**Kick-off: low-profile digital servo, 12 kg·cm class, 270°**

Our customer is a radio-control brand that sells online to owners of 1/10 and 1/8 scale cars and builders of small robots. Many chassis have room for a standard servo's footprint but not for its height. We need a position servo for those places, 100,000 a year.

**Must fit**
- Four mounting points on 49.5 × 10 mm, 4.6 mm holes, open to the ends.
- Panel cut-out 41.3 × 20.7 mm. The output axis is on the centre line, 11.4 mm from the middle of the hole pattern.
- Standard horns: 25-tooth spline, 5.9 mm across, M3 centre screw.
- Receiver plug: three ways at 2.54 mm pitch, in the order ground, supply, signal, 5 A at most. Lead at least 250 mm.

**Must do**
- At 8.4 V: 1.42 N·m peak, 0.47 N·m lasting, 667°/s.
- Travel 270°, commanded by pulses of 500 to 2500 µs.
- Run on 4.8 to 8.4 V. Lower ratings at low voltage are accepted.
- Free play at the output under 2° in total. Loose steering is a common reason for returns.

**Limits**
- Case no higher than 32 mm, and 37 mm with the output.
- Mass under 70 g with the lead.

**Conditions**
- Wet tracks, mud and fine dust: IP54.
- Surroundings up to 40 °C. The outside stays below 80 °C at the lasting load.
- It travels in a small parcel and must survive a 1 m drop in any position, bare.
- It must arrive centred and ready to plug in, since most buyers have no means to adjust it.

---

**1. What the brief loads**

The peak torque sizes the last gears. On an output gear of 6.9 mm pitch radius, 1.42 N·m is 1420 / 6.9 = 206 N at the teeth. The lasting torque sizes the motor's heat. The height limit shapes everything else: 37 mm must hold a motor, a gear train and the spline. The peak torque alone asks little of the mounts: 1420 / 49.5 = 29 N sideways at each end.

**2. The gears wrap round the motor**

The motor stands upright at one end and is 16 mm across and 17.5 long. The simple layout is a flat deck over the motor with all the gears on top. Its lowest gear would then start 9.9 mm above the seam, where the first wheel runs now. The output gear starts at 2.2. That layout adds 7.7 mm, which makes the case 36.4 mm high and the servo 40.9, so it fails both limits.

I let the motor rise through the deck into a tower. The thin, fast wheels run over it. The thick, slow gears stand beside it, low down. The case comes to 3.3 + 9.6 + 15.8 = 28.7 mm, and 33.2 with the spline. The board lies beside the motor, under the position sensor.

**3. Motor and ratio**

A brushed motor of 1.4 Ω gives 2.4 mN·m per ampere. Five meshes, 8:31, 19:32, 10:30, 10:31 and 13:46, make 215:1. I assume 70% efficiency.

- Peak: the controller limits the current to 4.6 A, under the plug's 5 A. Less 0.2 A idle, 4.4 × 2.4 × 215 × 0.7 = 1.59 N·m.
- Speed: 667°/s is 111 rpm, or 23,900 rpm at the motor. It can reach 32,000 on 8.4 V, so the controller sets the cap.
- Lasting load, held still: 0.47 / (215 × 0.7) = 3.1 mN·m, or 1.3 A, and 1.3² × 1.4 = 2.4 W with a cold winding. At 75 °C copper has a fifth more resistance, which makes 2.9 W.

Four meshes would save a gear. With wheels of this size and no 19:32 mesh, the ratio is 128:1, and even at 75% efficiency the peak is only 1.0 N·m.

**4. Teeth that carry 206 N**

All gears are module 0.3. Face widths grow with the load: 1.1, 1.1, 1.3, 2.7 and 4.2 mm in mesh.

- Output gear: stainless 420, hardened to 48 HRC. Its roots see an estimated 595 MPa at the current limit, more than hard bronze can take.
- Wheels 3 and 4: hard-drawn phosphor bronze. Wheel 4 sees an estimated 440 MPa at the limit, against a yield of 470. It runs on a hardened pinion and beds in under stall. Steel would last longer; I accept bronze as the wearing part because it needs no hardening after hobbing.
- Wheels 1 and 2 and the motor pinion: brass.
- Pinions 1 to 4: case-hardened 16MnCr5. Each has a turned-down end, still toothed, that bites into its wheel's bore.

Each pinion tooth is cut 0.015 mm thin, and each wheel tooth 0.025. The last mesh gives 0.04 / 6.9 rad = 0.33° at the output, and all five about 0.5°. Play on the pins brings it to an estimated 1°, with single servos up to 1.5°.

**5. Holding the shafts in two mouldings**

Gears 1 to 4 run on fixed hardened pins of 1.5, 1, 1.5 and 2 mm. The pins are pressed into the deck and steadied by blind sockets in the top cover. The output turns in two 6 × 10 × 2.5 ball bearings. One is pressed into the gear's underside and stands on a spigot of the deck, which saves a bearing's height. The other slides into the cover.

Two mouldings never agree exactly, so only the upper bearing and pin 4 locate the cover. Pin 4's socket has 0.06 mm of play and the others 0.12. The cover's skirt stands 0.1 clear of the deck.

**6. Knowing the angle**

A magnet on the shaft's end would need a sensor close to it, but the board's top lies 7.8 mm below the deck. A potentiometer screwed under the deck fits that gap. Its 300° of track leave 15° beyond each end of travel. An acetal coupler in the output gear grips the two flats of its shaft by 0.08 mm, so the sensor adds little play.

**7. Case, heat and water**

- Top cover, deck and bottom cover: PA6-GF30, injection moulded, which the volume justifies. The tabs are 2.4 mm thick and belong to the top cover, so mounting loads reach the upper bearing without crossing a seam. Small pads thicken the roof over pins 1 to 3, where the sockets would leave as little as 0.7 mm.
- Middle case: extruded aluminium 6063. It surrounds the lower 9.3 mm of the motor's can with 0.05 mm of gap, and carries its heat outside. Nylon there would insulate it.
- Seams: silicone frames 0.8 mm high, squeezed to 0.6.
- Output: an O-ring on a ground land, squeezed by 19%, over a PTFE back-up ring. The shaft's bores are blind, so no water passes through it.
- Case screws: an O-ring under each head. Lead: an NBR grommet.

**8. Board and wires**

A two-layer FR4 board carries the controller and an H-bridge. A separate switch in the bridge's supply isn't in the circuit yet and must be added. A foam pad on the bottom cover presses it against a milled ledge. Two motor wires of 24 mm and three sensor wires of 28 mm lie in loops, so the board comes out of the case for soldering. The lead is 300 mm long. No wire crosses a moving joint.

The switch is needed because a bridge that fails shorted can drive 8.4 / 1.4 = 6 A through the stalled motor and start a fire, and a fuse that bears the 4.6 A peaks may not blow. The plan is this: when more current flows than the controller asks for, it turns the bridge off. If current still flows 10 ms later, it opens the switch until the next power-up. A watchdog restarts a hung controller, and a pull-up opens the switch whenever the controller is dead or restarting. At 20 mΩ the switch will cost 4.6 × 0.02 = 0.09 V at the current limit.

**Making**

- Moulded: the three nylon parts and the coupler. A slide forms the deck's motor window.
- Extruded, sawn, milled, anodised: middle case.
- Turned and hobbed: all gears. The steel pinions are then case hardened. The output gear is broached for its spline, hardened, and ground at its bearing seats and seal land.
- Compression moulded: two seam seals and the grommet.
- Etched and reflowed in a panel: control board.
- Bought: motor, potentiometer, bearings, pins, screws, O-rings, back-up ring, foam pad, wires and plug.

**Assembly**

1. Press the pinions into their wheels, the motor pinion onto its shaft, and the coupler and lower bearing into the output gear.
2. Put the motor into the deck from below and drive its two screws from above. Screw on the potentiometer and press in the pins.
3. Centre the potentiometer and lower the output gear onto it. Add gears 4, 3, 1 and 2 in that order, because the wheels overlap. Grease them.
4. Add the upper bearing, back-up ring, O-ring, deck seal and top cover.
5. Slide on the middle case. Thread the lead through grommet and base seal, solder the board outside the case, and fold the loops in.
6. Fit grommet, base seal, foam pad and screw O-rings to the bottom cover, and close it with four 1.7 × 20 screws through all layers. Fit the plug to the lead.
7. Set centre, travel and current limit. Test current, speed and torque.

For service, the same four screws release both covers.

**Check against the brief**

| Target | Verdict |
|---|---|
| Mounts, output axis, spline, M3, plug | Met: 49.5 × 10 mm with open 4.6 mm holes, 11.4 mm, 25 teeth on 5.9 mm, M3, 2.54 mm pitch in the order asked |
| Cut-out 41.3 × 20.7 mm | Met: 40.9 × 20.2 under the tabs. The grommet's nose adds 2.5 at one end, so that end goes in first, tilted |
| Height 32 / 37 mm | Met: 28.7 / 33.2 |
| Mass 70 g | Met: 60 g |
| 1.42 N·m peak | Met by calculation, 1.59; efficiency to be tested |
| 0.47 N·m lasting, below 80 °C | To be tested: an estimated rise of 31 K at 2.4 W becomes at least 38 K with a warm winding, which gives 78 °C. A winding at 95 °C would bring the case to 80, and then the motor must be one with less loss |
| 667°/s, 270° | Met by calculation; speed to be tested |
| Pulses of 500 to 2500 µs | To be tested with the controller's firmware |
| 4.8 to 8.4 V | Met by calculation, with about 1.1 N·m at 4.8 V |
| 5 A, lead 250 mm | Met: 4.6 A, 300 mm |
| Free play 2° | To be tested: estimated 1°, up to 1.5° |
| IP54, 1 m drop | To be tested |
| Arrives centred | Met by the last assembly step |

**Weak spots**

- The shaft centres depend on moulded holes. I estimate that up to two servos in a hundred will have a tight mesh, which the closing current test must catch.
- Wheels 3 and 4 wear first, and wheel 4 has little margin at the current limit: 6%, on an estimate. It needs a wider face or a stronger metal unless its teeth survive repeated stalls.
- The lower ball bearing takes most of 206 / cos 20° = 219 N at peak, plus a share of the horn's side force. At the current limit the gear's part alone is about 220 N, and an MR106 is rated at about 218 N static. A stronger bearing or a lower limit is needed, and its life is to be tested.
- There is no mechanical end stop or brake. The controller alone limits travel, and position is held only under power.
- Only the grommet's friction holds the lead. A hard pull reaches the solder joints, so the lead needs a tie behind the grommet.

What I don't accept is a release without the switch that guards the bridge. It must first be added, then tested with a shorted bridge at 4.8 and 8.4 V.

design.py (build123d, millimetres) builds the pieces and their assembly, and ends with product, the parts list, where each made piece names the folder of its shop programs. Its other words: bodies: what moves as one, the first standing still; joins: how the copies of a body hold; joints: a tree, each at 0 in the pose drawn; couples: gears, screws, belts and cables; cables: drawn only; order: each copy with the way it comes from, and how far; show: about six seconds of the product at work; yearly: how many are made in a year; spec: the ratings, loads, sizes and flows of such a product; drives: what moves each axis; tolerances: datums, sizes and fits that matter, by piece. Part 1 of 2:

FILE: design.py
"""Low-profile digital servo, 12 kg cm class, 270 degree version."""

import math
from functools import cache
from typing import NamedTuple

from build123d import *


# ---- Case
CASE_L, CASE_W, CASE_H, CASE_R = 40.8, 20.2, 28.7, 1.5
BOTTOM_H, MIDDLE_H = 3.3, 9.6
SEAM_Z = BOTTOM_H + MIDDLE_H  # the deck, the top cover and the gears take their heights from this seam
DRAFT, SHUT_OFF = 0.6, 3  # on the mouldings' walls, and where the moulds' steel shuts on steel
MOTOR_X, OUTPUT_X = -10.9, 11.4
SCREW_X, SCREW_Y, SCREW_HOLE = 18, 7.7, 1.9
SCREW_SPOTS = [(i * SCREW_X, j * SCREW_Y) for i in (-1, 1) for j in (-1, 1)]

# ---- Top cover
COVER_H, SKIRT_T = CASE_H - SEAM_Z, 0.8  # the skirt has 0.1 of room all round the deck, so that pin 4 and the bearing locate the cover
SHOULDER_H, SHOULDER_LOW, SHOULDER_KNEE_X, SHOULDER_KNEE_R, SHOULDER_R = 14.2, 13, -5.5, 40, 0.5
ROOF_H, ROOF_W, ROOF_X, ROOF_KNEE_X, ROOF_NOSE_R = 15.3, 17.6, -15, 8.2, 7.9
ROOF_DRAFT, ROOF_RAKE, ROOF_R, ROOF_KNEE_R, ROOF_CORNER_R = 8, 25, 0.4, 10, 0.6
PAD_D, PAD_H, PAD_R = 3.9, 0.45, 0.4
DIMPLE_X, DIMPLE_D, DIMPLE_DEPTH, PIP_D = -5.3, 1.8, 0.3, 0.7
COLLAR_D, SHAFT_HOLE = 8.2, 6.2
RING_ID, RING_CREST_D, RING_OD, RING_GAP = 10.4, 11.8, 13.4, 1
TAB_SPAN, TAB_W, TAB_Z, TAB_T, TAB_R, TAB_LIP_R = 54.8, 18, 5.9, 2.4, 0.8, 0.4
MOUNT_PITCH_X, MOUNT_PITCH_Y, MOUNT_D, MOUNT_SLOT = 49.5, 10, 4.6, 3  # standard-size servo mount
RIB_W, RIB_H, RIB_R, RIB_TIP_X = 1.7, 0.8, 0.5, 24.7
SHOULDER_T, ROOF_T = 1.1, 1.3
WALL_T, WALL_X = 1.5, -1  # beyond the tower the wall is thicker, and bears on the deck's edge
POST_REACH, POST_R, POST_PILOT, POST_PILOT_DEPTH = 2, 2.8, 1.45, 8.5
HOUSING_D, HOUSING_Z, WEB_T = 12.4, 10.8, 1  # boss round the upper bearing
SOCKET_WALL, END_PLAY, PIN_HEADROOM = 1.1, 0.2, 0.4
SOCKET_PLAY = {1: 0.12, 2: 0.12, 3: 0.12, 4: 0.06}  # close on pin 4; the other sockets take up the two mouldings' scatter
PIN_POSITION, SEAT_POSITION = 0.11, 0.12  # zones for the axes of pin holes and bearing seats in cover and deck, whose core pins are set on first shots

# ---- Gear deck
DECK_L, DECK_W, DECK_T, DECK_R = 39, 18.4, 1.9, 0.7
TOWER_H, TOWER_R, WELL_W, NOTCH_REACH, NOTCH_R, WINDOW_W = 9.7, 10, 19.6, 2.2, 3.1, 5.8
MOTOR_FACE_Z, DECK_SCREW_HOLE = 8.2, 2.05
CORNER_REACH, CORNER_H, CORNER_PLAY = 1.7, 0.5, 0.15
RECESS_D, RECESS_DEPTH, RECESS_HOLE = 3.5, 0.7, 1.9
PILOT_PLAY, GEAR_ROOM = 0.05, 0.3
PIN_STRAIN = 0.01  # all the grip that the nylon bears; the pins lie trapped between the floors of the cover's blind sockets and, below, the motor's face (pins 1 and 2) or the floors of blind holes in the deck (pins 3 and 4)
THRUST_WALL, BRACE_L, BRACE_T, BRACE_H = 0.7, 3.4, 1.2, 4.2
POT_POST_D, POT_PILOT, POT_PILOT_DEPTH = 3.4, 1.4, 4.6
DECK_GATE_R, DECK_GATE_ANGLE, DECK_GATE_D, DECK_GATE_H = 9, 52, 1.3, 0.2  # the gate's pip, placed from the motor's axis

# ---- Middle case
CRADLE_D, CRADLE_T, END_T, BAY_W, BAY_R, BAY_CORNER_R = 16.1, 1.4, 1.4, 15.6, 1.6, 0.4
PORT_D, PORT_WALL, PORT_SLIT = 2.05, 1.35, 1.3  # screw channels of the profile
LEDGE_DEPTH, LEDGE_R = 1.8, 1.6
EDGE_BREAK = 0.15

# ---- Bottom cover
RELIEF_L, RELIEF_W, RELIEF_H, RELIEF_R, BOTTOM_DRAFT, BOTTOM_EDGE = 4.3, 5.2, 1.2, 1.5, 1.5, 0.3
FLOOR_T, FLOOR_R, TRAY_T, RELIEF_T = 1.2, 0.3, 1.6, 0.9
REST_L, REST_W, REST_XS = 4, 1, (2.5, 11.5)  # ribs that enter the middle case and back the board

# ---- Seals
SEAL_W, SEAL_H, SEAL_R, SEAM_GAP = 0.75, 0.8, 0.25, 0.6  # a frame in each seam, squeezed by 25% when the hard faces meet
SEAL_INSET = (CASE_W - DECK_W) / 2  # the deck's edge, and a like rim of the bottom cover, stand inside these frames
SEAL_TAB_PLAY = 0.1
SHAFT_RING_ID, SHAFT_RING_CORD, GLAND_D, GLAND_H = 5.8, 0.8, 7.2, 1.1  # squeezed by 19%
GLAND_MOUTH_D, BACKUP_D, BACKUP_T = 7.7, 7.1, 0.8  # a 27 degree lead-in, and the ring that shuts the gland from below
SCREW_RING_ID, SCREW_RING_CORD, SCREW_GLAND_D, SCREW_GLAND_H = 1.7, 0.5, 2.85, 0.4
GROMMET_W, GROMMET_Z, GROMMET_FLANGE_W, GROMMET_FLANGE_T = 6, 0.85, 7.6, 1
GROMMET_SKIN = 0.3  # over the lead, where the base seal crosses it
GROMMET_SQUEEZE = 0.35  # it is this much wider and higher than its notch, and so grips the lead
NOSE_L, NOSE_W, NOSE_H, NOSE_R, NOSE_TIP_H, NOSE_TIP_R = 2.5, 8, 3.2, 0.6, 2.8, 1  # the grommet outside the case

# ---- Motor
MOTOR_D, MOTOR_L, MOTOR_BOSS_D, MOTOR_BOSS_H, MOTOR_SHAFT_D = 16, 17.5, 6, 1.2, 1
KNURL_D, KNURL_CORE_D, KNURL_COUNT = 1.12, 1.01, 8  # straight knurl on the shaft's end, under the pinion
MOTOR_BUSH_D, MOTOR_BUSH_H, MOTOR_SCREW_R = 5, 0.2, 5.25
MOTOR_HOLES = [(i * MOTOR_SCREW_R, j * MOTOR_SCREW_R) for i, j in ((0, 1), (1, 0), (0, -1), (-1, 0))]
MOTOR_SCREW_SPOTS = MOTOR_HOLES[:2]  # two of the motor's four holes are used
MOTOR_TAG_Y, MOTOR_TAG_W, MOTOR_TAG_H, MOTOR_TAP_DEPTH = 5.5, 1.5, 1.5, 2.4
MOTOR_EDGE_R, MOTOR_TAIL_D, MOTOR_TAIL_H, MOTOR_END_T, AIR_GAP = 0.4, 5, 0.8, 1.5, 0.3
ARMATURE_D, ARMATURE_L, ARMATURE_TOP, ARMATURE_SLOT = 11, 9, -3.5, 1.4
COMMUTATOR_D, COMMUTATOR_L, TAG_T, RUNNING_PLAY = 3, 3.5, 0.3, 0.04

# ---- Potentiometer
POT_L, POT_W, POT_H, POT_EAR_Y, POT_EAR_T = 11, 8.2, 4.5, 5.9, 1
POT_BUSH_D, POT_BUSH_H, POT_SHAFT_D, POT_SHAFT_H, POT_FLATS = 4, 3.5, 3, 7.7, 2.4
POT_R, POT_EAR_W, POT_EAR_HOLE, POT_TAG_L, POT_TAG_W, POT_TAG_Z, POT_FLAT_Z = 1, 3.2, 1.9, 1.3, 0.9, -2.3, 4
COUPLER_BORE, COUPLER_L, COUPLER_W, COUPLER_GRIP = 4.8, 3.2, 4, 0.08  # plastic insert in the output gear
KEY_D, KEY_GRIP, KEY_LEAD_IN = 3.2, 0.08, 0.25  # its socket is tight on the shaft's flats and clear of its round sides

# ---- Bearings and output shaft
BEARING_ID, BEARING_OD, BEARING_W = 6, 10, 2.5  # MR106
INNER_LAND_D, OUTER_LAND_D, RING_RELIEF, RING_CHAMFER = 6.9, 9, 0.3, 0.1
BALL_D, BALL_PITCH_R, CAGE_T, CAGE_W = 1.3, (BEARING_ID + BEARING_OD) / 4, 0.4, 1.9
OUTPUT_Z, OUTPUT_FACE, OUTPUT_L = 2.2, 4.2, 18.1
NECK_D, NECK_TOP, NECK_R = 6.5, 8.4, 0.4
SPLINE_D, SPLINE_ROOT_D, SPLINE_COUNT = 5.9, 5.3, 25  # 25T servo horn spline
SPLINE_L, SPLINE_RUN_OUT, SPLINE_CHAMFER = 4, 0.9, 0.3
HORN_THREAD, HORN_PITCH, HORN_TAP_DRILL, HORN_SINK_D = 3, 0.5, 2.5, 4  # M3 horn screw
HORN_THREAD_DEPTH, HORN_DRILL_DEPTH = 5.5, 7
COUPLER_DRILL, COUPLER_DRILL_TOP = 4.4, 6.3
UPPER_BEARING_Z, POCKET_FLOOR = OUTPUT_Z + NECK_TOP, BEARING_W + RING_RELIEF
GLAND_Z = UPPER_BEARING_Z + BEARING_W + BACKUP_T
DRILL_POINT = 0.3  # length of a 118 degree point, in diameters
LEAD_IN, SEAT_LEAD_IN = 0.15, 0.3
# Only the lower bearing's outer ring is pressed, on the bench. The upper bearing slides on, so that no press force passes through the balls.
SEAT_GRIP, SEAT_SLIP, SEAT_PLAY, BEARING_FLOAT = 0.01, 0.01, 0.02, 0.15
SEAT_D, POCKET_D = BEARING_ID - SEAT_SLIP, BEARING_OD - SEAT_GRIP

# ---- Board and wiring
BOARD_X0, BOARD_X1, BOARD_W, BOARD_T, BOARD_PLAY, REST_GAP = -1.2, 15.4, 17.2, 1, 0.1, 0.2
TONGUE_X, TONGUE_W, TONGUE_R = 18.8, 9.6, 1
BOARD_Z = BOTTOM_H + LEDGE_DEPTH - BOARD_T
FOAM_X, FOAM_L, FOAM_W, FOAM_T = 3.5, 5, 5, 4  # squeezed by 28%, it holds the board against its ledge
PAD_PITCH, LEAD_PAD_X, POT_PAD_X, MOTOR_PAD_X, MOTOR_PAD_Y = 2.2, 13.8, 17.5, 0.3, 3.6
LEAD_D, LEAD_WEB, LEAD_Z, MOTOR_WIRE_D, POT_WIRE_D = 1.3, 0.6, 1.85, 1, 0.6
BEND, POT_LOOP_X, POT_WIRE_Z, MOTOR_LOOP_X = 3, 1, 7.3, -11.5  # the service loops, bent to 3 diameters
SUPPLY_VOLTS, MOTOR_OHMS, POT_OHMS = 8.4, 1.4, 5000
PLUG_L, PLUG_W, PLUG_T, PLUG_PITCH, PLUG_CRIMP_L = 14, 7.9, 2.6, 2.54, 3  # JR servo plug
PLUG_KEY, PLUG_CRIMP_W, PLUG_SOCKET_W, PLUG_SOCKET_L = 0.5, 1.7, 0.9, 5
LATCH_X, LATCH_L, LATCH_W, LATCH_DEPTH = 8.4, 4, 1.4, 0.3


# ---- Screws
class Screw(NamedTuple):
    d: float
    length: float
    pitch: float
    head_d: float
    head_h: float
    point: float


CASE_SCREW = Screw(1.7, 20, pitch=0.6, head_d=3.7, head_h=1.1, point=1.36)
MOTOR_SCREW = Screw(1.6, 2.5, pitch=0.35, head_d=3, head_h=0.6, point=0.2)
POT_SCREW = Screw(1.7, 5, pitch=0.6, head_d=3.2, head_h=1.41, point=1.36)


# ---- Gear train, 215:1
class Teeth(NamedTuple):
    count: int
    module: float = 0.3
    shift: float = 0
    addendum: float = 1
    pressure_angle: float = 20
    backlash: float = 0.015  # off each tooth

    @property
    def tip_d(self):
        return self.module * (self.count + 2 * self.addendum + 2 * self.shift)

    @property
    def root_d(self):
        return self.module * (self.count - 2.5 + 2 * self.shift)


class Stage(NamedTuple):
    """A wheel pressed onto the turned-down end of a steel pinion, running on a fixed pin."""
    wheel: Teeth
    wheel_face: float
    pinion: Teeth
    pinion_face: float
    stub_d: float
    foot_z: float
    pin_d: float
    pin_l: float
    pin_z: float
    pin_play: float

    @property
    def top_z(self):
        return self.foot_z + self.wheel_face + self.pinion_face


SHIFT, STUB_GRIP, STUB_CHAMFER, BORE_LEAD_IN = 0.35, 0.06, 0.1, 0.1
WHEEL_BACKLASH = 0.025  # off each tooth of the wheels and the output gear: the moulded seats scatter, and a wheel grows as it is pressed on
MOTOR_TEETH, MOTOR_PINION_Z, MOTOR_PINION_FACE, MOTOR_PINION_BORE = Teeth(8, shift=0.45, addendum=0.8), 9.6, 2.3, 1
STAGES = {  # the play on each pin leaves room for the quench, and for the pinion's bore to close under its wheel
    1: Stage(Teeth(31, backlash=WHEEL_BACKLASH), 1.1, Teeth(19), 1.7, stub_d=5.5, foot_z=9.9, pin_d=1.5, pin_l=6, pin_z=MOTOR_FACE_Z, pin_play=0.05),
    2: Stage(Teeth(32, backlash=WHEEL_BACKLASH), 1.1, Teeth(10, shift=SHIFT), 1.7, stub_d=3, foot_z=9.9, pin_d=1, pin_l=6, pin_z=MOTOR_FACE_Z, pin_play=0.05),
    3: Stage(Teeth(30, backlash=WHEEL_BACKLASH), 1.3, Teeth(10, shift=SHIFT), 3.3, stub_d=3, foot_z=6.6, pin_d=1.5, pin_l=10, pin_z=3.8, pin_play=0.035),
    4: Stage(Teeth(31, backlash=WHEEL_BACKLASH), 2.7, Teeth(13, shift=SHIFT), 4.6, stub_d=4, foot_z=2.2, pin_d=2, pin_l=14, pin_z=-0.7, pin_play=0.035),
}
PINION_STEEL = "case-hardening steel 16MnCr5"
# Wheels 3 and 4 are of hard-drawn bar, CuSn8 R540. Stall is a short-time load, under which their flanks bed in.
WHEEL_METALS = {1: "brass C360", 2: "brass C360", 3: "phosphor bronze", 4: "phosphor bronze"}
OUTPUT_TEETH = Teeth(46, backlash=WHEEL_BACKLASH)
PIN_BEARINGS = (-38.5, 76.5, -7)  # directions from the motor to pin 1, on to pin 2 and on to pin 3
TRAVEL = 135

MESHES = list(zip([MOTOR_TEETH, *(s.pinion for s in STAGES.values())], [*(s.wheel for s in STAGES.values()), OUTPUT_TEETH]))
CENTRE_DISTANCES = [p.module * ((p.count + w.count) / 2 + p.shift) for p, w in MESHES]


def polar(radius, degrees):
    return Vector(radius, 0).rotate(Axis.Z, degrees)


def bearing_of(start, end):
    return math.degrees(math.atan2(end.Y - start.Y, end.X - start.X))


def shaft_places():
    """Motor, four pins and output; pin 4 closes the train on the near side."""
    places = [Vector(MOTOR_X, 0)]
    for distance, direction in zip(CENTRE_DISTANCES, PIN_BEARINGS):
        places.append(places[-1] + polar(distance, direction))
    third, output = places[-1], Vector(OUTPUT_X, 0)
    a, b, c = *CENTRE_DISTANCES[3:], (output - third).length
    swing = math.degrees(math.acos((a * a + c * c - b * b) / (2 * a * c)))
    return [*places, third + polar(a, bearing_of(third, output) - swing), output]


def shaft_angles():
    """How each shaft is turned so that its pinion stands in the gaps of the next wheel."""
    angles = [0]
    for k, (pinion, wheel) in reversed(list(enumerate(MESHES))):
        line = bearing_of(SHAFTS[k], SHAFTS[k + 1])
        angles.insert(0, line - (180 - wheel.count * (line + 180 - angles[0])) % 360 / pinion.count)
    return angles


SHAFTS = shaft_places()
ANGLES = shaft_angles()
DECK_GATE = SHAFTS[0] + polar(DECK_GATE_R, DECK_GATE_ANGLE)
UP = (Align.CENTER, Align.CENTER, Align.MIN)
DOWN = (Align.CENTER, Align.CENTER, Align.MAX)
FLIP = Rot(X=180)


# ---- Shared sketches
def level(z):
    return Plane.XY.offset(z)


def lean(height, degrees=DRAFT):
    return height * math.tan(math.radians(degrees))


def case_outline(inset=0):
    with BuildSketch() as outline:
        RectangleRounded(CASE_L - 2 * inset, CASE_W - 2 * inset, max(CASE_R - inset, 0.5))
    return outline.sketch


def corner_blocks(reach, radius, spots=SCREW_SPOTS):
    """Fills each corner of the case to that reach inside its screw, rounded toward the middle."""
    size = 8
    with BuildSketch() as blocks:
        with Locations([(x + math.copysign(size / 2 - reach, x), y + math.copysign(size / 2 - reach, y)) for x, y in spots]):
            RectangleRounded(size, size, radius)
    return blocks.sketch


def gear_outline(teeth, tip_d=None):
    """Involute spur teeth, the first centred on +X."""
    angle = math.radians(teeth.pressure_angle)
    pitch_r, root_r, tip_r = teeth.module * teeth.count / 2, teeth.root_d / 2, (tip_d or teeth.tip_d) / 2
    base_r = pitch_r * math.cos(angle)
    thickness = teeth.module * (math.pi / 2 + 2 * teeth.shift * math.tan(angle)) - teeth.backlash

    def half_width(r):
        roll = math.acos(min(base_r / r, 1))
        return math.degrees(thickness / (2 * pitch_r) + math.tan(angle) - angle - math.tan(roll) + roll)

    start_r = max(base_r, root_r)
    radii = [start_r, (start_r + tip_r) / 2, tip_r]
    pitch = 360 / teeth.count
    with BuildSketch() as outline:
        with BuildLine():
            for centre in (k * pitch for k in range(teeth.count)):
                for side in (-1, 1):
                    flank = [polar(r, centre + side * half_width(r)) for r in radii]
                    ThreePointArc(*flank)
                    if start_r > root_r:
                        Line(polar(root_r, centre + side * half_width(root_r)), flank[0])
                ThreePointArc(*(polar(tip_r, centre + side * half_width(tip_r)) for side in (-1, 0, 1)))
                ThreePointArc(*(polar(root_r, centre + a) for a in (half_width(root_r), pitch / 2, pitch - half_width(root_r))))
        make_face()
    return outline.sketch


def double_d(d, flats):
    with BuildSketch() as outline:
        Circle(d / 2)
        Rectangle(2 * d, flats, mode=Mode.INTERSECT)
    return outline.sketch


def half_section(points):
    """The section of a round piece, from (diameter, z) corners."""
    with BuildSketch(Plane.XZ) as section:
        with BuildLine():
            Polyline([(d / 2, z) for d, z in points], close=True)
        make_face()
    return section.sketch


def roof_outline(inset=0, rake=0):
    """Square at the motor end, drawn in to a round nose about the output."""
    half, nose, centre, back = ROOF_W / 2 - inset, ROOF_NOSE_R - inset, Vector(OUTPUT_X, 0), ROOF_X + inset - rake
    knee = Vector(ROOF_KNEE_X, half)
    touch = centre + polar(nose, bearing_of(centre, knee) - math.degrees(math.acos(nose / (knee - centre).length)))
    with BuildSketch() as outline:
        with BuildLine():
            Polyline((touch.X, touch.Y), (knee.X, half), (back, half), (back, -half), (knee.X, -half), (touch.X, -touch.Y))
            ThreePointArc((touch.X, -touch.Y), (OUTPUT_X + nose, 0), (touch.X, touch.Y))
        make_face()
        fillet(outline.vertices().group_by(Axis.X)[1], ROOF_KNEE_R)
        fillet(outline.vertices().group_by(Axis.X)[0], ROOF_CORNER_R)
    return outline.sketch


def above_shoulder(drop=0):
    """Side view of all that lies over the cover's sloping shoulder, lowered by drop."""
    slope = (SHOULDER_H - SHOULDER_LOW) / (SHOULDER_KNEE_X + CASE_L / 2)
    start = SHOULDER_H - drop - slope * (SHOULDER_KNEE_X + CASE_L)
    with BuildSketch(Plane.XZ) as side:
        with BuildLine():
            Polyline((-CASE_L, start), (SHOULDER_KNEE_X, SHOULDER_H - drop), (CASE_L, SHOULDER_H - drop), (CASE_L, CASE_H), (-CASE_L, CASE_H), close=True)
        make_face()
        fillet(side.vertices().sort_by_distance((SHOULDER_KNEE_X, SHOULDER_H, 0))[0], SHOULDER_KNEE_R)
    return side.sketch


def corner_pads(play=0):
    """The raised corners round the deck's two screw holes at the output end."""
    size = 8
    with BuildSketch() as pads:
        for side in (-1, 1):
            with Locations(Vector(SCREW_X, side * SCREW_Y) + polar(size / 2 - CORNER_REACH - play, side * 45)):
                Rectangle(size, size, rotation=45)
    return pads.sketch


def tab_shadow():
    """End view of the room under a tab, which the mould's core fills."""
    half = TAB_W / 2 + lean(TAB_Z, SHUT_OFF)
    with BuildSketch(Plane.YZ) as shadow:
        Polygon((-half, 0), (half, 0), (TAB_W / 2, TAB_Z), (-TAB_W / 2, TAB_Z), align=None)
    return shadow.sketch


# ---- Top cover
def cover_roof():
    """The raised roof, with its raked step at the motor end."""
    depth = ROOF_H - SHOULDER_LOW + 0.2
    with BuildPart() as roof:
        with BuildSketch(level(ROOF_H - depth)):
            add(roof_outline(-lean(depth, ROOF_DRAFT), lean(depth, ROOF_RAKE) - lean(depth, ROOF_DRAFT)))
        with BuildSketch(level(ROOF_H)):
            add(roof_outline())
        loft(ruled=True)
        fillet(roof.faces().sort_by(Axis.Z)[-1].edges(), ROOF_R)
    return roof.part


def cover_tab():
    """The mounting tab at the +X end, with its rib and the wall under it, which leans out for the mould's core."""
    root = CASE_L / 2 - SKIRT_T
    with BuildPart() as tab:
        with BuildSketch(level(TAB_Z)) as plan:
            with Locations((root, 0)):
                Rectangle(TAB_SPAN / 2 - root, TAB_W, align=(Align.MIN, Align.CENTER))
            fillet(plan.vertices().group_by(Axis.X)[-1], TAB_R)
            with Locations([(MOUNT_PITCH_X / 2, side * MOUNT_PITCH_Y / 2) for side in (-1, 1)]):
                Circle(MOUNT_D / 2, mode=Mode.SUBTRACT)
                Rectangle(MOUNT_D, MOUNT_SLOT, align=(Align.MIN, Align.CENTER), mode=Mode.SUBTRACT)
            fillet([v for v in plan.vertices() if v.X > MOUNT_PITCH_X / 2 + 1 and abs(v.Y) < (MOUNT_PITCH_Y + MOUNT_D) / 2], TAB_LIP_R)
        extrude(amount=TAB_T)
        draft(tab.faces().filter_by(Axis.Z, reverse=True).sort_by(Axis.X)[1:], level(TAB_Z), DRAFT)
        with BuildSketch(level(TAB_Z + TAB_T)):
            with Locations((root, 0)):
                SlotOverall(2 * (RIB_TIP_X - root), RIB_W)
        extrude(amount=RIB_H)
        fillet(tab.faces().sort_by(Axis.Z)[-1].edges(), RIB_R)
        with BuildPart():
            extrude(case_outline(), amount=TAB_Z, taper=-DRAFT)
            extrude(tab_shadow(), amount=CASE_L, mode=Mode.INTERSECT)
        split(bisect_by=Plane.YZ.offset(root))
    return tab.part


def cover_room():
    """The gear room: it leaves a skirt round the deck, four screw posts, the roof, and the bearing housing with its webs."""
    with BuildPart() as room:
        with BuildSketch():
            add(case_outline(SKIRT_T))
        extrude(amount=SHOULDER_H, taper=DRAFT)
        with BuildSketch(level(SHOULDER_H)):
            with Locations((WALL_X, 0)):
                Rectangle(CASE_L, 2 * CASE_W, align=(Align.MIN, Align.CENTER))
                Rectangle(CASE_L / 2 - WALL_T - WALL_X, CASE_W - 2 * WALL_T, align=(Align.MIN, Align.CENTER), mode=Mode.SUBTRACT)
        extrude(amount=DECK_T - SHOULDER_H, taper=DRAFT, mode=Mode.SUBTRACT)
        with BuildSketch(level(SHOULDER_H)):
            add(corner_blocks(POST_REACH + lean(SHOULDER_H - DECK_T), POST_R))
        extrude(amount=DECK_T - SHOULDER_H, taper=DRAFT, mode=Mode.SUBTRACT)
        extrude(above_shoulder(SHOULDER_T), amount=CASE_W, both=True, mode=Mode.SUBTRACT)
        with BuildSketch(level(SEAM_GAP)):
            add(case_outline(SKIRT_T - LEAD_IN))
        extrude(amount=2 * LEAD_IN, taper=30)
        with BuildSketch(level(DECK_T)):
            add(corner_pads(CORNER_PLAY))
            add(case_outline(SKIRT_T + lean(DECK_T + CORNER_H)), mode=Mode.INTERSECT)
        extrude(amount=CORNER_H)
        with BuildSketch(level(HOUSING_Z)):
            add(roof_outline(SHOULDER_T))
        extrude(amount=ROOF_H - ROOF_T - HOUSING_Z)
        with BuildSketch(level(HOUSING_Z)):
            with Locations((OUTPUT_X, 0)):
                Circle(HOUSING_D / 2)
                Rectangle(WEB_T, CASE_W)
                Rectangle(CASE_L / 2 - OUTPUT_X, WEB_T, align=(Align.MIN, Align.CENTER))
                Rectangle(CENTRE_DISTANCES[4], 2 * WEB_T, rotation=bearing_of(SHAFTS[5], SHAFTS[4]), align=(Align.MIN, Align.CENTER))
        extrude(amount=ROOF_H - HOUSING_Z, mode=Mode.SUBTRACT)

        # Wheel 2 clears the sloping shoulder, and wheel 3 the housing, even at the top of their end play
        for number, reach in ((2, GEAR_ROOM), (3, 3 * GEAR_ROOM)):
            stage = STAGES[number]
            with BuildSketch(level(HOUSING_Z)):
                with Locations(SHAFTS[number]):
                    Circle(stage.wheel.tip_d / 2 + reach)
            extrude(amount=stage.top_z + END_PLAY + GEAR_ROOM - HOUSING_Z, taper=DRAFT)
    return room.part


def pin_socket_boss(number):
    """Hangs from the roof to just over its gear; under the wheel that overlaps it, only the far half is left."""
    stage, place = STAGES[number], SHAFTS[number]
    foot, ceiling = stage.top_z + END_PLAY, ROOF_H - ROOF_T
    with BuildPart() as boss:
        with BuildSketch(level(foot)):
            with Locations(place):
                Circle(stage.pin_d / 2 + SOCKET_WALL)
        extrude(amount=ceiling - foot, taper=-DRAFT)
        if number > 2:
            with Locations(Pos(place.X, place.Y, STAGES[number - 1].top_z + END_PLAY + GEAR_ROOM) * Rot(Z=bearing_of(place, SHAFTS[number - 1]))):
                Box(6, 6, 6, align=(Align.MIN, Align.CENTER, Align.MAX), mode=Mode.SUBTRACT)
    return boss.part


@cache
def make_top_cover():
    bearing_top = UPPER_BEARING_Z + BEARING_W + BEARING_FLOAT
    with BuildPart() as cover:
        with BuildSketch():
            add(case_outline())
        extrude(amount=ROOF_H, taper=DRAFT)
        extrude(above_shoulder(), amount=CASE_W, both=True, mode=Mode.SUBTRACT)
        high = [e for e in cover.edges() if e.bounding_box().min.Z > SHOULDER_LOW - SHOULDER_R]
        fillet([e for e in high if abs(e.center().X) > SCREW_X or e.bounding_box().size.Y < 1], SHOULDER_R)
        add(cover_roof())
        with PolarLocations(0, 2):
            add(cover_tab())
        split(bisect_by=level(SEAM_GAP))

        # Pads over the first three pins, the collar and the ring of four segments
        with BuildSketch(level(ROOF_H)):
            with Locations(SHAFTS[1:4]):
                Circle(PAD_D / 2)
        extrude(amount=PAD_H)
        fillet(cover.edges().group_by(Axis.Z)[-1], PAD_R)
        with BuildPart(mode=Mode.PRIVATE) as ring:
            revolve(half_section([(RING_ID, ROOF_H), (RING_OD, ROOF_H), (RING_CREST_D, COVER_H), (RING_ID, COVER_H)]), Axis.Z)
            with PolarLocations(0, 2, angular_range=180):
                Box(2 * RING_OD, RING_GAP, 2 * CASE_H, mode=Mode.SUBTRACT)
        with Locations((OUTPUT_X, 0)):
            add(ring.part)
        with Locations((OUTPUT_X, 0, ROOF_H)):
            Cylinder(COLLAR_D / 2, COVER_H - ROOF_H, align=UP)
        with BuildSketch(level(ROOF_H)):
            with Locations((DIMPLE_X, 0)):
                Circle(DIMPLE_D / 2)
                Circle(PIP_D / 2, mode=Mode.SUBTRACT)
        extrude(amount=-DIMPLE_DEPTH, mode=Mode.SUBTRACT)

        # Gear room, bearing seat, pin sockets and screw pilots
        add(cover_room(), mode=Mode.SUBTRACT)
        bore, gland_top = BEARING_OD + SEAT_PLAY, GLAND_Z + GLAND_H
        seat = [(0, HOUSING_Z), (bore + 2 * SEAT_LEAD_IN, HOUSING_Z), (bore, HOUSING_Z + SEAT_LEAD_IN), (bore, bearing_top), (OUTER_LAND_D, bearing_top),
                (OUTER_LAND_D, bearing_top + BEARING_FLOAT), (GLAND_MOUTH_D, bearing_top + BEARING_FLOAT), (GLAND_D, GLAND_Z), (GLAND_D, gland_top),
                (SHAFT_HOLE, gland_top), (SHAFT_HOLE, COVER_H), (0, COVER_H)]
        revolve(Pos(OUTPUT_X, 0) * half_section(seat), Axis((OUTPUT_X, 0, 0), (0, 0, 1)), mode=Mode.SUBTRACT)
        for number, stage in STAGES.items():
            add(pin_socket_boss(number))
            with Locations(Pos(SHAFTS[number].X, SHAFTS[number].Y, stage.top_z + END_PLAY) * FLIP):
                CounterSinkHole((stage.pin_d + SOCKET_PLAY[number]) / 2, stage.pin_d / 2 + SEAT_LEAD_IN, stage.pin_z + stage.pin_l + PIN_HEADROOM - stage.top_z - END_PLAY, 90)
        with Locations([(x, y, DECK_T + CORNER_H * (x > 0)) for x, y in SCREW_SPOTS]):
            Cone(POST_PILOT / 2 + lean(POST_PILOT_DEPTH / 2), POST_PILOT / 2 - lean(POST_PILOT_DEPTH / 2), POST_PILOT_DEPTH, align=UP, mode=Mode.SUBTRACT)
            Cone(DECK_SCREW_HOLE / 2, POST_PILOT / 2, SEAT_LEAD_IN, align=UP, mode=Mode.SUBTRACT)
    return cover.part


# ---- Gear deck
@cache
def make_gear_deck():
    rise, last = TOWER_H - DECK_T, STAGES[4]
    with BuildPart() as deck:
        with BuildSketch():
            RectangleRounded(DECK_L, DECK_W, DECK_R)
        extrude(amount=TOWER_H, taper=DRAFT)

        # The gear well and two corner notches leave the motor tower standing
        with BuildSketch(level(TOWER_H)):
            with Locations((MOTOR_X, 0)):
                Rectangle(CASE_L, WELL_W, align=(Align.MIN, Align.CENTER))
                Circle(TOWER_R, mode=Mode.SUBTRACT)
            with Locations(SHAFTS[4]):
                Circle(last.wheel.tip_d / 2 + GEAR_ROOM)
            add(corner_blocks(NOTCH_REACH + lean(rise), NOTCH_R + lean(rise), SCREW_SPOTS[:2]))
        extrude(amount=-rise, taper=DRAFT, mode=Mode.SUBTRACT)
        with BuildSketch(level(DECK_T)):
            RectangleRounded(DECK_L - 2 * lean(DECK_T), DECK_W - 2 * lean(DECK_T), DECK_R - lean(DECK_T))
            add(corner_pads(), mode=Mode.INTERSECT)
        extrude(amount=CORNER_H)

        # The gate's pip stands on the tower's wall, 1.7 below the second wheel
        with Locations((DECK_GATE.X, DECK_GATE.Y, TOWER_H)):
            Cylinder(DECK_GATE_D / 2, DECK_GATE_H, align=UP)

        # Bosses for the pins, the lower bearing and the potentiometer's screws
        for number, stage in STAGES.items():
            root = {1: MOTOR_FACE_Z, 2: MOTOR_FACE_Z, 3: DECK_T}.get(number, 0)
            with BuildSketch(level(root)):
                with Locations(SHAFTS[number]):
                    Circle(stage.pin_d / 2 + (THRUST_WALL if number < 3 else SOCKET_WALL))
            extrude(amount=stage.foot_z - root, taper=DRAFT)
        with Locations((OUTPUT_X, 0, DECK_T)):  # the boss of pin 4 stops short of the output's teeth
            Cylinder(OUTPUT_TEETH.tip_d / 2 + GEAR_ROOM, last.foot_z - DECK_T, arc_size=90, rotation=(0, 0, 150), align=(None, None, Align.MIN), mode=Mode.SUBTRACT)
        with BuildSketch(level(DECK_T)):
            with Locations(SHAFTS[3]):
                Rectangle(BRACE_L, BRACE_T, rotation=bearing_of(SHAFTS[3], SHAFTS[0]), align=(Align.MIN, Align.CENTER))
        extrude(amount=BRACE_H, taper=DRAFT)
        with Locations(SHAFTS[4]):
            Cylinder(last.pin_d / 2 + SOCKET_WALL, FLOOR_T - last.pin_z, align=DOWN)
        with BuildSketch():
            with Locations([(OUTPUT_X, side * POT_EAR_Y) for side in (-1, 1)]):
                Circle(POT_POST_D / 2)
        extrude(amount=POT_EAR_T - POT_H, taper=DRAFT)
        seat, top = BEARING_ID - SEAT_PLAY, OUTPUT_Z + BEARING_W
        spigot = [(0, DECK_T), (INNER_LAND_D, DECK_T), (INNER_LAND_D, OUTPUT_Z), (seat, OUTPUT_Z), (seat, top - SEAT_LEAD_IN), (seat - 2 * SEAT_LEAD_IN, top), (0, top)]
        revolve(Pos(OUTPUT_X, 0) * half_section(spigot), Axis((OUTPUT_X, 0, 0), (0, 0, 1)))

        # Motor bore and the window where its wall would be too thin
        with BuildSketch():
            with Locations((MOTOR_X, 0)):
                Circle(CRADLE_D / 2 + lean(MOTOR_FACE_Z))
                Rectangle(TOWER_R, WINDOW_W, align=(Align.MAX, Align.CENTER))
        extrude(amount=MOTOR_FACE_Z, taper=DRAFT, mode=Mode.SUBTRACT)
        with Locations((MOTOR_X, 0, TOWER_H)):
            Hole((MOTOR_BOSS_D + PILOT_PLAY) / 2)
            with Locations(MOTOR_SCREW_SPOTS):
                CounterBoreHole(RECESS_HOLE / 2, RECESS_D / 2, RECESS_DEPTH)

        for number, stage in STAGES.items():
            with Locations(SHAFTS[number] + Vector(0, 0, stage.foot_z)):
                CounterSinkHole(stage.pin_d * (1 - PIN_STRAIN) / 2, stage.pin_d / 2 + LEAD_IN, stage.foot_z - stage.pin_z, 90)
        with Locations(Pos(OUTPUT_X, 0) * FLIP):
            CounterSinkHole((POT_BUSH_D + PILOT_PLAY) / 2, POT_BUSH_D / 2 + SEAT_LEAD_IN, counter_sink_angle=90)
        with Locations([(OUTPUT_X, side * POT_EAR_Y, POT_EAR_T - POT_H) for side in (-1, 1)]):
            Cylinder(POT_PILOT / 2, POT_PILOT_DEPTH, align=UP, mode=Mode.SUBTRACT)
        with Locations(SCREW_SPOTS):
            Hole(DECK_SCREW_HOLE / 2)
    return deck.part


# ---- Middle case
def middle_profile(cradle_d=CRADLE_D):
    # The extruded section: a motor cradle, a bay for the electronics and four screw channels
    with BuildSketch(mode=Mode.PRIVATE) as bay:
        with Locations((MOTOR_X, 0)):
            Rectangle(CASE_L / 2 - END_T - MOTOR_X, BAY_W, align=(Align.MIN, Align.CENTER))
            Circle(CRADLE_D / 2 + CRADLE_T, mode=Mode.SUBTRACT)
        add(corner_blocks(PORT_D / 2 + PORT_WALL, BAY_R), mode=Mode.SUBTRACT)
        fillet(bay.vertices().group_by(Axis.X)[0], BAY_R)
        fillet([v for v in bay.vertices() if v.X > 0 and (abs(v.Y) > BAY_W / 2 - 0.01 or v.X > CASE_L / 2 - END_T - 0.01)], BAY_CORNER_R)
    with BuildSketch() as profile:
        add(case_outline())
        add(bay.sketch, mode=Mode.SUBTRACT)
        with Locations((MOTOR_X, 0)):
            Circle(cradle_d / 2, mode=Mode.SUBTRACT)
        for x, y in SCREW_SPOTS:
            with Locations((x, y)):
                Circle(PORT_D / 2, mode=Mode.SUBTRACT)
                Rectangle(PORT_D + PORT_WALL, PORT_SLIT, rotation=bearing_of(Vector(x, y), SHAFTS[0 if x < 0 else 5]), align=(Align.MIN, Align.CENTER), mode=Mode.SUBTRACT)
    return profile.sketch


LEDGE_X0, LEDGE_X1, LEDGE_W = BOARD_X0 - BOARD_PLAY, BOARD_X1 + BOARD_PLAY, BOARD_W + 2 * BOARD_PLAY


@cache
def make_middle_case():
    with BuildPart() as case:
        extrude(middle_profile(), amount=MIDDLE_H)
        chamfer([edge for end in case.faces().filter_by(Axis.Z) for edge in end.outer_wire().edges()], EDGE_BREAK)
        with BuildSketch():  # ledge for the board
            with Locations((LEDGE_X0, 0)):
                RectangleRounded(LEDGE_X1 - LEDGE_X0, LEDGE_W, LEDGE_R, align=(Align.MIN, Align.CENTER))
        extrude(amount=LEDGE_DEPTH, mode=Mode.SUBTRACT)
    return case.part


# ---- Bottom cover and grommet
def seal_track(inset, width):
    with BuildSketch() as track:
        add(case_outline(inset))
        RectangleRounded(CASE_L - 2 * (inset + width), CASE_W - 2 * (inset + width), DECK_R, mode=Mode.SUBTRACT)
    return track.sketch


@cache
def make_bottom_cover():
    with BuildPart() as cover:
        with BuildSketch(level(BOTTOM_H)):
            add(case_outline())
        extrude(amount=-BOTTOM_H, taper=BOTTOM_DRAFT)
        chamfer(cover.edges().group_by(Axis.Z)[0], BOTTOM_EDGE)
        with BuildSketch():
            with GridLocations(CASE_L, CASE_W, 2, 2):
                RectangleRounded(2 * RELIEF_L, 2 * RELIEF_W, RELIEF_R)
        extrude(amount=RELIEF_H, mode=Mode.SUBTRACT)

        # Tray, seal rebate, board rests and grommet notch
        with BuildSketch(level(BOTTOM_H)):
            add(case_outline(TRAY_T))
            with GridLocations(CASE_L, CASE_W, 2, 2):
                RectangleRounded(2 * (RELIEF_L + RELIEF_T), 2 * (RELIEF_W + RELIEF_T), RELIEF_R + RELIEF_T, mode=Mode.SUBTRACT)
        extrude(amount=FLOOR_T - BOTTOM_H, mode=Mode.SUBTRACT)
        fillet(cover.faces().filter_by(Axis.Z).sort_by_distance((0, 0, FLOOR_T))[0].edges(), FLOOR_R)
        extrude(level(BOTTOM_H) * seal_track(0, SEAL_INSET), amount=SEAM_GAP, dir=(0, 0, -1), mode=Mode.SUBTRACT)
        with Locations([(x, side * (BOARD_W - REST_W) / 2, FLOOR_T) for x in REST_XS for side in (-1, 1)]):
            Box(REST_L, REST_W, BOARD_Z - REST_GAP - FLOOR_T, align=UP)
        with Locations((CASE_L / 2 - TRAY_T, 0, GROMMET_Z)):
            Box(2 * TRAY_T, GROMMET_W, BOTTOM_H, align=(Align.MIN, Align.CENTER, Align.MIN), mode=Mode.SUBTRACT)
        with Locations((CASE_L / 2 - TRAY_T, 0, FLOOR_T)):
            Box(GROMMET_FLANGE_T, GROMMET_FLANGE_W, BOTTOM_H, align=(Align.MAX, Align.CENTER, Align.MIN), mode=Mode.SUBTRACT)
        with Locations([Pos(x, y, RELIEF_H) * FLIP for x, y in SCREW_SPOTS]):
            CounterBoreHole(SCREW_HOLE / 2, SCREW_GLAND_D / 2, SCREW_GLAND_H)
    return cover.part


@cache
def make_grommet():
    # Strain relief for the flat lead, with its origin on the floor under the case's end wall
    with BuildPart() as grommet:
        with Locations((0, 0, GROMMET_Z - GROMMET_SQUEEZE)):
            Box(TRAY_T, GROMMET_W + GROMMET_SQUEEZE, BOTTOM_H - GROMMET_Z + GROMMET_SQUEEZE, align=(Align.MAX, Align.CENTER, Align.MIN))
        with Locations((-TRAY_T, 0, FLOOR_T)):
            Box(GROMMET_FLANGE_T, GROMMET_FLANGE_W, BOTTOM_H - FLOOR_T, align=(Align.MAX, Align.CENTER, Align.MIN))
            Box(GROMMET_FLANGE_T, 3 * LEAD_D, LEAD_Z - FLOOR_T, align=(Align.MAX, Align.CENTER, Align.MIN), mode=Mode.SUBTRACT)
        with BuildSketch(Plane.YZ):
            with Locations((0, LEAD_Z)):
                RectangleRounded(NOSE_W, NOSE_H, NOSE_R)
        with BuildSketch(Plane.YZ.offset(NOSE_L)):
            with Locations((0, LEAD_Z)):
                RectangleRounded(GROMMET_W, NOSE_TIP_H, NOSE_TIP_R)
        loft()
        with BuildSketch(Plane.YZ):
            with Locations((0, LEAD_Z)):
                Rectangle(2 * LEAD_D, LEAD_WEB)
                for k in (-1, 0, 1):
                    with Locations((k * LEAD_D, 0)):
                        Circle(LEAD_D / 2)
        extrude(amount=2 * NOSE_L, both=True, mode=Mode.SUBTRACT)
        with Locations((-SEAL_INSET / 2, 0, LEAD_Z + LEAD_D / 2 + GROMMET_SKIN)):
            Box(SEAL_INSET, GROMMET_FLANGE_W, BOTTOM_H, align=UP, mode=Mode.SUBTRACT)
    return grommet.part


# ---- Case seals
@cache
def make_base_seal():
    # A moulded frame that drops over the bottom cover's rim and runs on over the grommet
    with BuildPart() as seal:
        extrude(seal_track(SEAL_INSET - SEAL_W, SEAL_W), amount=SEAL_H / 2, both=True)
        fillet([edge for face in seal.faces().filter_by(Axis.Z) for edge in face.edges()], SEAL_R)
    return seal.part


@cache
def make_deck_seal():
    # The like round the deck; at the motor's window a tab fills the gap and backs it against the motor's can
    start, end = (SEAL_INSET - SEAL_W / 2) - CASE_L / 2, MOTOR_X - MOTOR_D / 2
    with BuildPart() as seal:
        add(make_base_seal())
        with Locations((start, 0)):
            Box(end - start, WINDOW_W - 2 * SEAL_TAB_PLAY, SEAM_GAP, align=(Align.MIN, Align.CENTER, Align.CENTER))
    return seal.part


# ---- Gears
@cache
def make_motor_pinion():
    with BuildPart() as pinion:
        extrude(gear_outline(MOTOR_TEETH), amount=MOTOR_PINION_FACE)
        with Locations(FLIP):
            CounterSinkHole(MOTOR_PINION_BORE / 2, MOTOR_PINION_BORE / 2 + LEAD_IN, counter_sink_angle=90)
    return pinion.part


@cache
def make_wheel(number):
    """Its face at z = 0, with the lead-in, goes against the pinion's shoulder."""
    stage = STAGES[number]
    with BuildPart() as wheel:
        extrude(gear_outline(stage.wheel), amount=stage.wheel_face)
        with Locations(FLIP):
            CounterSinkHole(stage.stub_d / 2, stage.stub_d / 2 + LEAD_IN, counter_sink_angle=90)
    return wheel.part


def pinion_blank(number):
    """(diameter, z) up the outside; z = 0 is the shoulder, and the stub that takes the wheel lies above it."""
    stage = STAGES[number]
    stub, tip = stage.stub_d + STUB_GRIP, stage.pinion.tip_d
    return [(tip, -stage.pinion_face), (tip, 0), (stub, 0), (stub, stage.wheel_face - STUB_CHAMFER), (stub - 2 * STUB_CHAMFER, stage.wheel_face)]


def pinion_bore(number):
    return STAGES[number].pin_d + STAGES[number].pin_play


@cache
def make_pinion(number):
    """The teeth run on through the stub, where they bite into the wheel like a knurl."""
    stage = STAGES[number]
    with BuildPart() as pinion:
        revolve(half_section([(0, -stage.pinion_face), *pinion_blank(number), (0, stage.wheel_face)]), Axis.Z)
        extrude(gear_outline(stage.pinion, stage.pinion.tip_d + 0.02), amount=stage.pinion_face + stage.wheel_face, both=True, mode=Mode.INTERSECT)
        with Locations((0, 0, stage.wheel_face), Pos(Z=-stage.pinion_face) * FLIP):
            CounterSinkHole(pinion_bore(number) / 2, pinion_bore(number) / 2 + BORE_LEAD_IN, counter_sink_angle=90)
    return pinion.part


def output_outside():
    """(diameter, z) from the gear's underside to the spline's end."""
    seat_top = NECK_TOP + BEARING_W
    return [(OUTPUT_TEETH.tip_d, 0), (OUTPUT_TEETH.tip_d, OUTPUT_FACE), (NECK_D, OUTPUT_FACE), (NECK_D, NECK_TOP), (SEAT_D, NECK_TOP), (SEAT_D, seat_top - LEAD_IN),
            (SPLINE_D, seat_top), (SPLINE_D, OUTPUT_L - SPLINE_CHAMFER), (SPLINE_D - 2 * SPLINE_CHAMFER, OUTPUT_L)]


def output_pocket():
    # (diameter, z) of the lower bearing's seat and the relief for its inner ring
    return [(BEARING_OD + 2 * LEAD_IN, 0), (POCKET_D, LEAD_IN), (POCKET_D, BEARING_W), (OUTER_LAND_D, BEARING_W), (OUTER_LAND_D, POCKET_FLOOR)]


def coupler_seat():
    # (diameter, z) of the bore for the potentiometer's coupler
    top = POCKET_FLOOR + COUPLER_L
    return [(COUPLER_BORE + 2 * LEAD_IN, POCKET_FLOOR), (COUPLER_BORE, POCKET_FLOOR + LEAD_IN), (COUPLER_BORE, top), (COUPLER_DRILL, top)]


def spline_groove():
    """A 90 degree vee that opens toward +X and runs out to a point."""
    start, depth = OUTPUT_L - SPLINE_L, (SPLINE_D - SPLINE_ROOT_D) / 2
    with BuildPart() as groove:
        for z, rise in ((start - 1.2 * SPLINE_RUN_OUT, 1.2 * depth), (start, 0), (OUTPUT_L + 1, 0)):
            with BuildSketch(level(z)):
                Polygon((rise, 0), (rise + depth + 0.05, -depth - 0.05), (rise + depth + 0.05, depth + 0.05), align=None)
        loft(ruled=True)
    return groove.part


@cache
def make_output_gear():
    thread_end, drill_end = OUTPUT_L - HORN_THREAD_DEPTH, OUTPUT_L - HORN_DRILL_DEPTH
    horn_hole = [(HORN_SINK_D, OUTPUT_L), (HORN_THREAD, OUTPUT_L - (HORN_SINK_D - HORN_THREAD) / 2), (HORN_THREAD, thread_end), (HORN_TAP_DRILL, thread_end),
                 (HORN_TAP_DRILL, drill_end), (0, drill_end - DRILL_POINT * HORN_TAP_DRILL)]
    drilled = [(0, COUPLER_DRILL_TOP + DRILL_POINT * COUPLER_DRILL), (COUPLER_DRILL, COUPLER_DRILL_TOP)]
    with BuildPart() as gear:
        revolve(half_section([*output_outside(), *horn_hole, *drilled, *reversed(output_pocket() + coupler_seat())]), Axis.Z)
        fillet(gear.edges().filter_by(GeomType.CIRCLE).filter_by_position(Axis.Z, OUTPUT_FACE, OUTPUT_FACE).sort_by(SortBy.RADIUS)[0], NECK_R)
        with BuildSketch():
            Circle(OUTPUT_TEETH.tip_d)
            add(gear_outline(OUTPUT_TEETH, OUTPUT_TEETH.tip_d + 0.02), mode=Mode.SUBTRACT)
        extrude(amount=OUTPUT_FACE, mode=Mode.SUBTRACT)
        with PolarLocations(SPLINE_ROOT_D / 2, SPLINE_COUNT, start_angle=90):
            add(spline_groove(), mode=Mode.SUBTRACT)
    return gear.part


@cache
def make_potentiometer_coupler():
    # Its two flat walls stand free of the gear's bore and spring against the shaft's flats; either end may go first
    with BuildPart() as coupler:
        Cylinder((COUPLER_BORE + COUPLER_GRIP) / 2, COUPLER_L, align=UP)
        chamfer(coupler.edges().filter_by(GeomType.CIRCLE), LEAD_IN)
        Box(2 * COUPLER_BORE, COUPLER_W, COUPLER_L, align=UP, mode=Mode.INTERSECT)
        extrude(double_d(KEY_D, POT_FLATS - KEY_GRIP), amount=COUPLER_L, mode=Mode.SUBTRACT)
        chamfer([edge for end in coupler.faces().filter_by(Axis.Z) for edge in end.inner_wires()[0].edges()], KEY_LEAD_IN)
    return coupler.part


# ---- Board
def board_outline():
    with BuildSketch() as outline:
        with Locations((BOARD_X0, 0)):
            RectangleRounded(BOARD_X1 - BOARD_X0, BOARD_W, LEDGE_R, align=(Align.MIN, Align.CENTER))
            Rectangle(TONGUE_X - BOARD_X0, TONGUE_W, align=(Align.MIN, Align.CENTER))
        fillet([v for v in outline.vertices() if v.X > 0 and abs(abs(v.Y) - TONGUE_W / 2) < 0.01], TONGUE_R)
    return outline.sketch


# Wire holes: ground, supply and signal of the lead; ground, wiper and 3.3 V of the potentiometer; the motor's two poles
LEAD_PADS = [(LEAD_PAD_X, k * PAD_PITCH) for k in (1, 0, -1)]
POT_PADS = [(POT_PAD_X, k * PAD_PITCH) for k in (1, 0, -1)]
MOTOR_PADS = [(MOTOR_PAD_X, k * MOTOR_PAD_Y) for k in (1, -1)]
POWER_HOLE, SIGNAL_HOLE = 1, 0.7


@cache
def make_control_board():
    with BuildPart() as board:
        extrude(board_outline(), amount=BOARD_T)
        with Locations(LEAD_PADS + MOTOR_PADS):
            Hole(POWER_HOLE / 2)
        with Locations(POT_PADS):
            Hole(SIGNAL_HOLE / 2)
    return board.part

# ---- Bought parts
def make_motor():
    """Can, magnets and end cap; the mounting face is z = 0."""
    with BuildPart() as motor:
        Cylinder(MOTOR_D / 2, MOTOR_L, align=DOWN)
        fillet(motor.edges().filter_by(GeomType.CIRCLE), MOTOR_EDGE_R)
        Cylinder(MOTOR_BOSS_D / 2, MOTOR_BOSS_H - MOTOR_BUSH_H, align=UP)
        Cylinder(MOTOR_BUSH_D / 2, MOTOR_BOSS_H, align=UP)
        with Locations((0, 0, -MOTOR_L)):
            Cylinder(MOTOR_TAIL_D / 2, MOTOR_TAIL_H, align=DOWN)
            with GridLocations(1, 2 * MOTOR_TAG_Y, 1, 2):
                Box(MOTOR_TAG_W, TAG_T, MOTOR_TAG_H, align=DOWN)
        with Locations((0, 0, MOTOR_END_T - MOTOR_L)):
            Cylinder(ARMATURE_D / 2 + AIR_GAP, MOTOR_L - MOTOR_END_T + ARMATURE_TOP + AIR_GAP, align=UP, mode=Mode.SUBTRACT)
        Hole((MOTOR_SHAFT_D + RUNNING_PLAY) / 2)
        with Locations(MOTOR_HOLES):
            Hole(MOTOR_SCREW.d / 2, MOTOR_TAP_DEPTH)
    return motor.part


def make_motor_rotor():
    # Shaft, and a plain three-pole armature and commutator
    with BuildPart() as rotor:
        with Locations((0, 0, -MOTOR_L)):
            Cylinder(MOTOR_SHAFT_D / 2, MOTOR_L + MOTOR_PINION_Z + MOTOR_PINION_FACE - MOTOR_FACE_Z, align=UP)
        with BuildSketch(level(MOTOR_PINION_Z - MOTOR_FACE_Z)):
            Circle(KNURL_CORE_D / 2)
            with PolarLocations(0, KNURL_COUNT // 4, angular_range=90):
                RegularPolygon(KNURL_D / 2, 4)
        extrude(amount=MOTOR_PINION_FACE)
        with BuildSketch(level(ARMATURE_TOP)):
            Circle(ARMATURE_D / 2)
            with PolarLocations(ARMATURE_D / 2, 3):
                Rectangle(ARMATURE_D / 2, ARMATURE_SLOT, mode=Mode.SUBTRACT)
        extrude(amount=-ARMATURE_L)
        with Locations((0, 0, ARMATURE_TOP - ARMATURE_L)):
            Cylinder(COMMUTATOR_D / 2, COMMUTATOR_L, align=DOWN)
    return rotor.part


def make_potentiometer():
    """The face that bears on the deck is z = 0."""
    with BuildPart() as pot:
        with BuildSketch():
            RectangleRounded(POT_L, POT_W, POT_R)
        extrude(amount=-POT_H)
        with BuildSketch(level(-POT_H)):
            SlotCenterToCenter(2 * POT_EAR_Y, POT_EAR_W, rotation=90)
            with GridLocations(1, 2 * POT_EAR_Y, 1, 2):
                Circle(POT_EAR_HOLE / 2, mode=Mode.SUBTRACT)
        extrude(amount=POT_EAR_T)
        Cylinder(POT_BUSH_D / 2, POT_BUSH_H, align=UP)
        with Locations([(-POT_L / 2, y, POT_TAG_Z) for _, y in POT_PADS]):
            Box(POT_TAG_L, POT_TAG_W, TAG_T, align=(Align.MAX, Align.CENTER, Align.CENTER))
        with Locations((0, 0, POT_EAR_T - POT_H)):
            Cylinder((POT_SHAFT_D + RUNNING_PLAY) / 2, POT_H + POT_BUSH_H, align=UP, mode=Mode.SUBTRACT)
    return pot.part


def make_potentiometer_shaft():
    with BuildPart() as shaft:
        with Locations((0, 0, POT_FLAT_Z)):
            Cylinder(POT_SHAFT_D / 2, POT_FLAT_Z + POT_H - POT_EAR_T, align=DOWN)
        extrude(level(POT_FLAT_Z) * double_d(POT_SHAFT_D, POT_FLATS), amount=POT_SHAFT_H - POT_FLAT_Z)
        chamfer(shaft.edges().group_by(Axis.Z)[-1], KEY_LEAD_IN)
    return shaft.part


def make_bearing_inner_ring():
    with BuildPart() as ring:
        Cylinder(INNER_LAND_D / 2, BEARING_W, align=UP)
        Hole(BEARING_ID / 2)
        chamfer(ring.edges().filter_by(GeomType.CIRCLE), RING_CHAMFER)
        with Locations((0, 0, BEARING_W / 2)):
            Torus(BALL_PITCH_R, (BALL_D + RUNNING_PLAY) / 2, mode=Mode.SUBTRACT)
    return ring.part


def make_bearing_outer_ring():
    with BuildPart() as ring:
        Cylinder(BEARING_OD / 2, BEARING_W, align=UP)
        Hole(OUTER_LAND_D / 2)
        chamfer(ring.edges().filter_by(GeomType.CIRCLE), RING_CHAMFER)
        with Locations((0, 0, BEARING_W / 2)):
            Torus(BALL_PITCH_R, BALL_D / 2)
        with BuildSketch(level(BEARING_W / 2)):
            Circle(BALL_PITCH_R + CAGE_T / 2)
            Circle(BALL_PITCH_R - CAGE_T / 2, mode=Mode.SUBTRACT)
        extrude(amount=CAGE_W / 2, both=True)
    return ring.part


def make_pin(number):
    stage = STAGES[number]
    with BuildPart() as pin:
        Cylinder(stage.pin_d / 2, stage.pin_l, align=UP)
        chamfer(pin.edges().filter_by(GeomType.CIRCLE), stage.pin_d / 10)
    return pin.part


def make_screw(size):
    """A pan head with a cross recess."""
    d, length, _, head_d, head_h, point = size
    with BuildPart() as screw:
        revolve(half_section([(0, -length), (d - min(2 * point, 0.8 * d), -length), (d, point - length), (d, 0), (head_d, 0), (head_d, head_h), (0, head_h)]), Axis.Z)
        fillet(screw.edges().filter_by(GeomType.CIRCLE).sort_by(Axis.Z)[-1], head_h / 2)
        with BuildSketch(level(head_h)):
            with PolarLocations(0, 2, angular_range=180):
                Rectangle(0.55 * head_d, 0.14 * head_d)
        extrude(amount=-0.7 * head_h, mode=Mode.SUBTRACT)
    return screw.part


def make_o_ring(bore, cord):
    with BuildPart() as ring:
        Torus((bore + cord) / 2, cord / 2)
    return ring.part


def make_backup_ring():
    with BuildPart() as ring:
        Cylinder(BACKUP_D / 2, BACKUP_T, align=UP)
        Hole(BEARING_ID / 2)
    return ring.part


def make_board_pad():
    with BuildPart() as pad:
        Box(FOAM_L, FOAM_W, FOAM_T, align=UP)
    return pad.part


def make_plug():
    """The wires enter at x = 0; two bevelled edges key it."""
    with BuildPart() as plug:
        Box(PLUG_L, PLUG_W, PLUG_T, align=(Align.MIN, Align.CENTER, Align.MIN))
        chamfer(plug.edges().filter_by(Axis.X).group_by(Axis.Z)[-1], PLUG_KEY)
        with Locations([(0, k * PLUG_PITCH, PLUG_T / 2) for k in (-1, 0, 1)]):
            Box(2 * PLUG_CRIMP_L, PLUG_CRIMP_W, PLUG_CRIMP_W, mode=Mode.SUBTRACT)
            with Locations((PLUG_L, 0, 0)):
                Box(2 * PLUG_SOCKET_L, PLUG_SOCKET_W, PLUG_SOCKET_W, mode=Mode.SUBTRACT)
            with Locations((LATCH_X, 0, PLUG_T / 2)):
                Box(LATCH_L, LATCH_W, 2 * LATCH_DEPTH, mode=Mode.SUBTRACT)
    return plug.part


# ---- Places
TURN_X, TURN_R, COIL_X, COIL_R, COIL_TURNS = 27, 10, 18, 9, 4  # the 300 mm lead lies coiled behind the case
PLUG_AT = Vector(0, (CASE_W + PLUG_W) / 2 + 0.5, 0)


def on_shaft(k, z):
    return Pos(SHAFTS[k].X, SHAFTS[k].Y, SEAM_Z + z) * Rot(Z=ANGLES[k])


def gear_place(number):
    """Where a pinion's shoulder meets its wheel; the first gear runs wheel down, the others wheel up."""
    stage = STAGES[number]
    return on_shaft(number, stage.foot_z + stage.wheel_face) * FLIP if number == 1 else on_shaft(number, stage.foot_z + stage.pinion_face)


def lead_way(k):
    """Wire k of the flat lead (1 brown, 0 red, -1 orange): from its pad through the grommet, round the coil and into the plug."""
    y, floor, rise = k * LEAD_D, LEAD_D / 2, LEAD_D + 0.1
    top = floor + rise * COIL_TURNS
    way = [((LEAD_PAD_X, k * PAD_PITCH, BOARD_Z), (0.6, 0, -0.8)), ((CASE_L / 2 - TRAY_T - GROMMET_FLANGE_T, y, LEAD_Z), (1, 0, 0)), ((TURN_X, y, LEAD_Z), (1, 0, 0)),
           ((TURN_X + TURN_R - y, TURN_R, floor), (0, 1, 0)), ((TURN_X, 2 * TURN_R - y, floor), (-1, 0, 0))]
    for quarter in range(round(4 * COIL_TURNS) + 1):
        angle = -90 * (quarter + 1)
        way.append((Vector(COIL_X, 2 * TURN_R + COIL_R, floor + rise * quarter / 4) + polar(COIL_R + y, angle), polar(1, angle - 90)))
    way.append(((COIL_X - 5, 2 * TURN_R - y - 1, top), (-1, -0.4, 0)))
    way += [(PLUG_AT + Vector(-depth, -k * PLUG_PITCH, PLUG_T / 2), (-1, 0, 0)) for depth in (0, PLUG_CRIMP_L)]
    return way
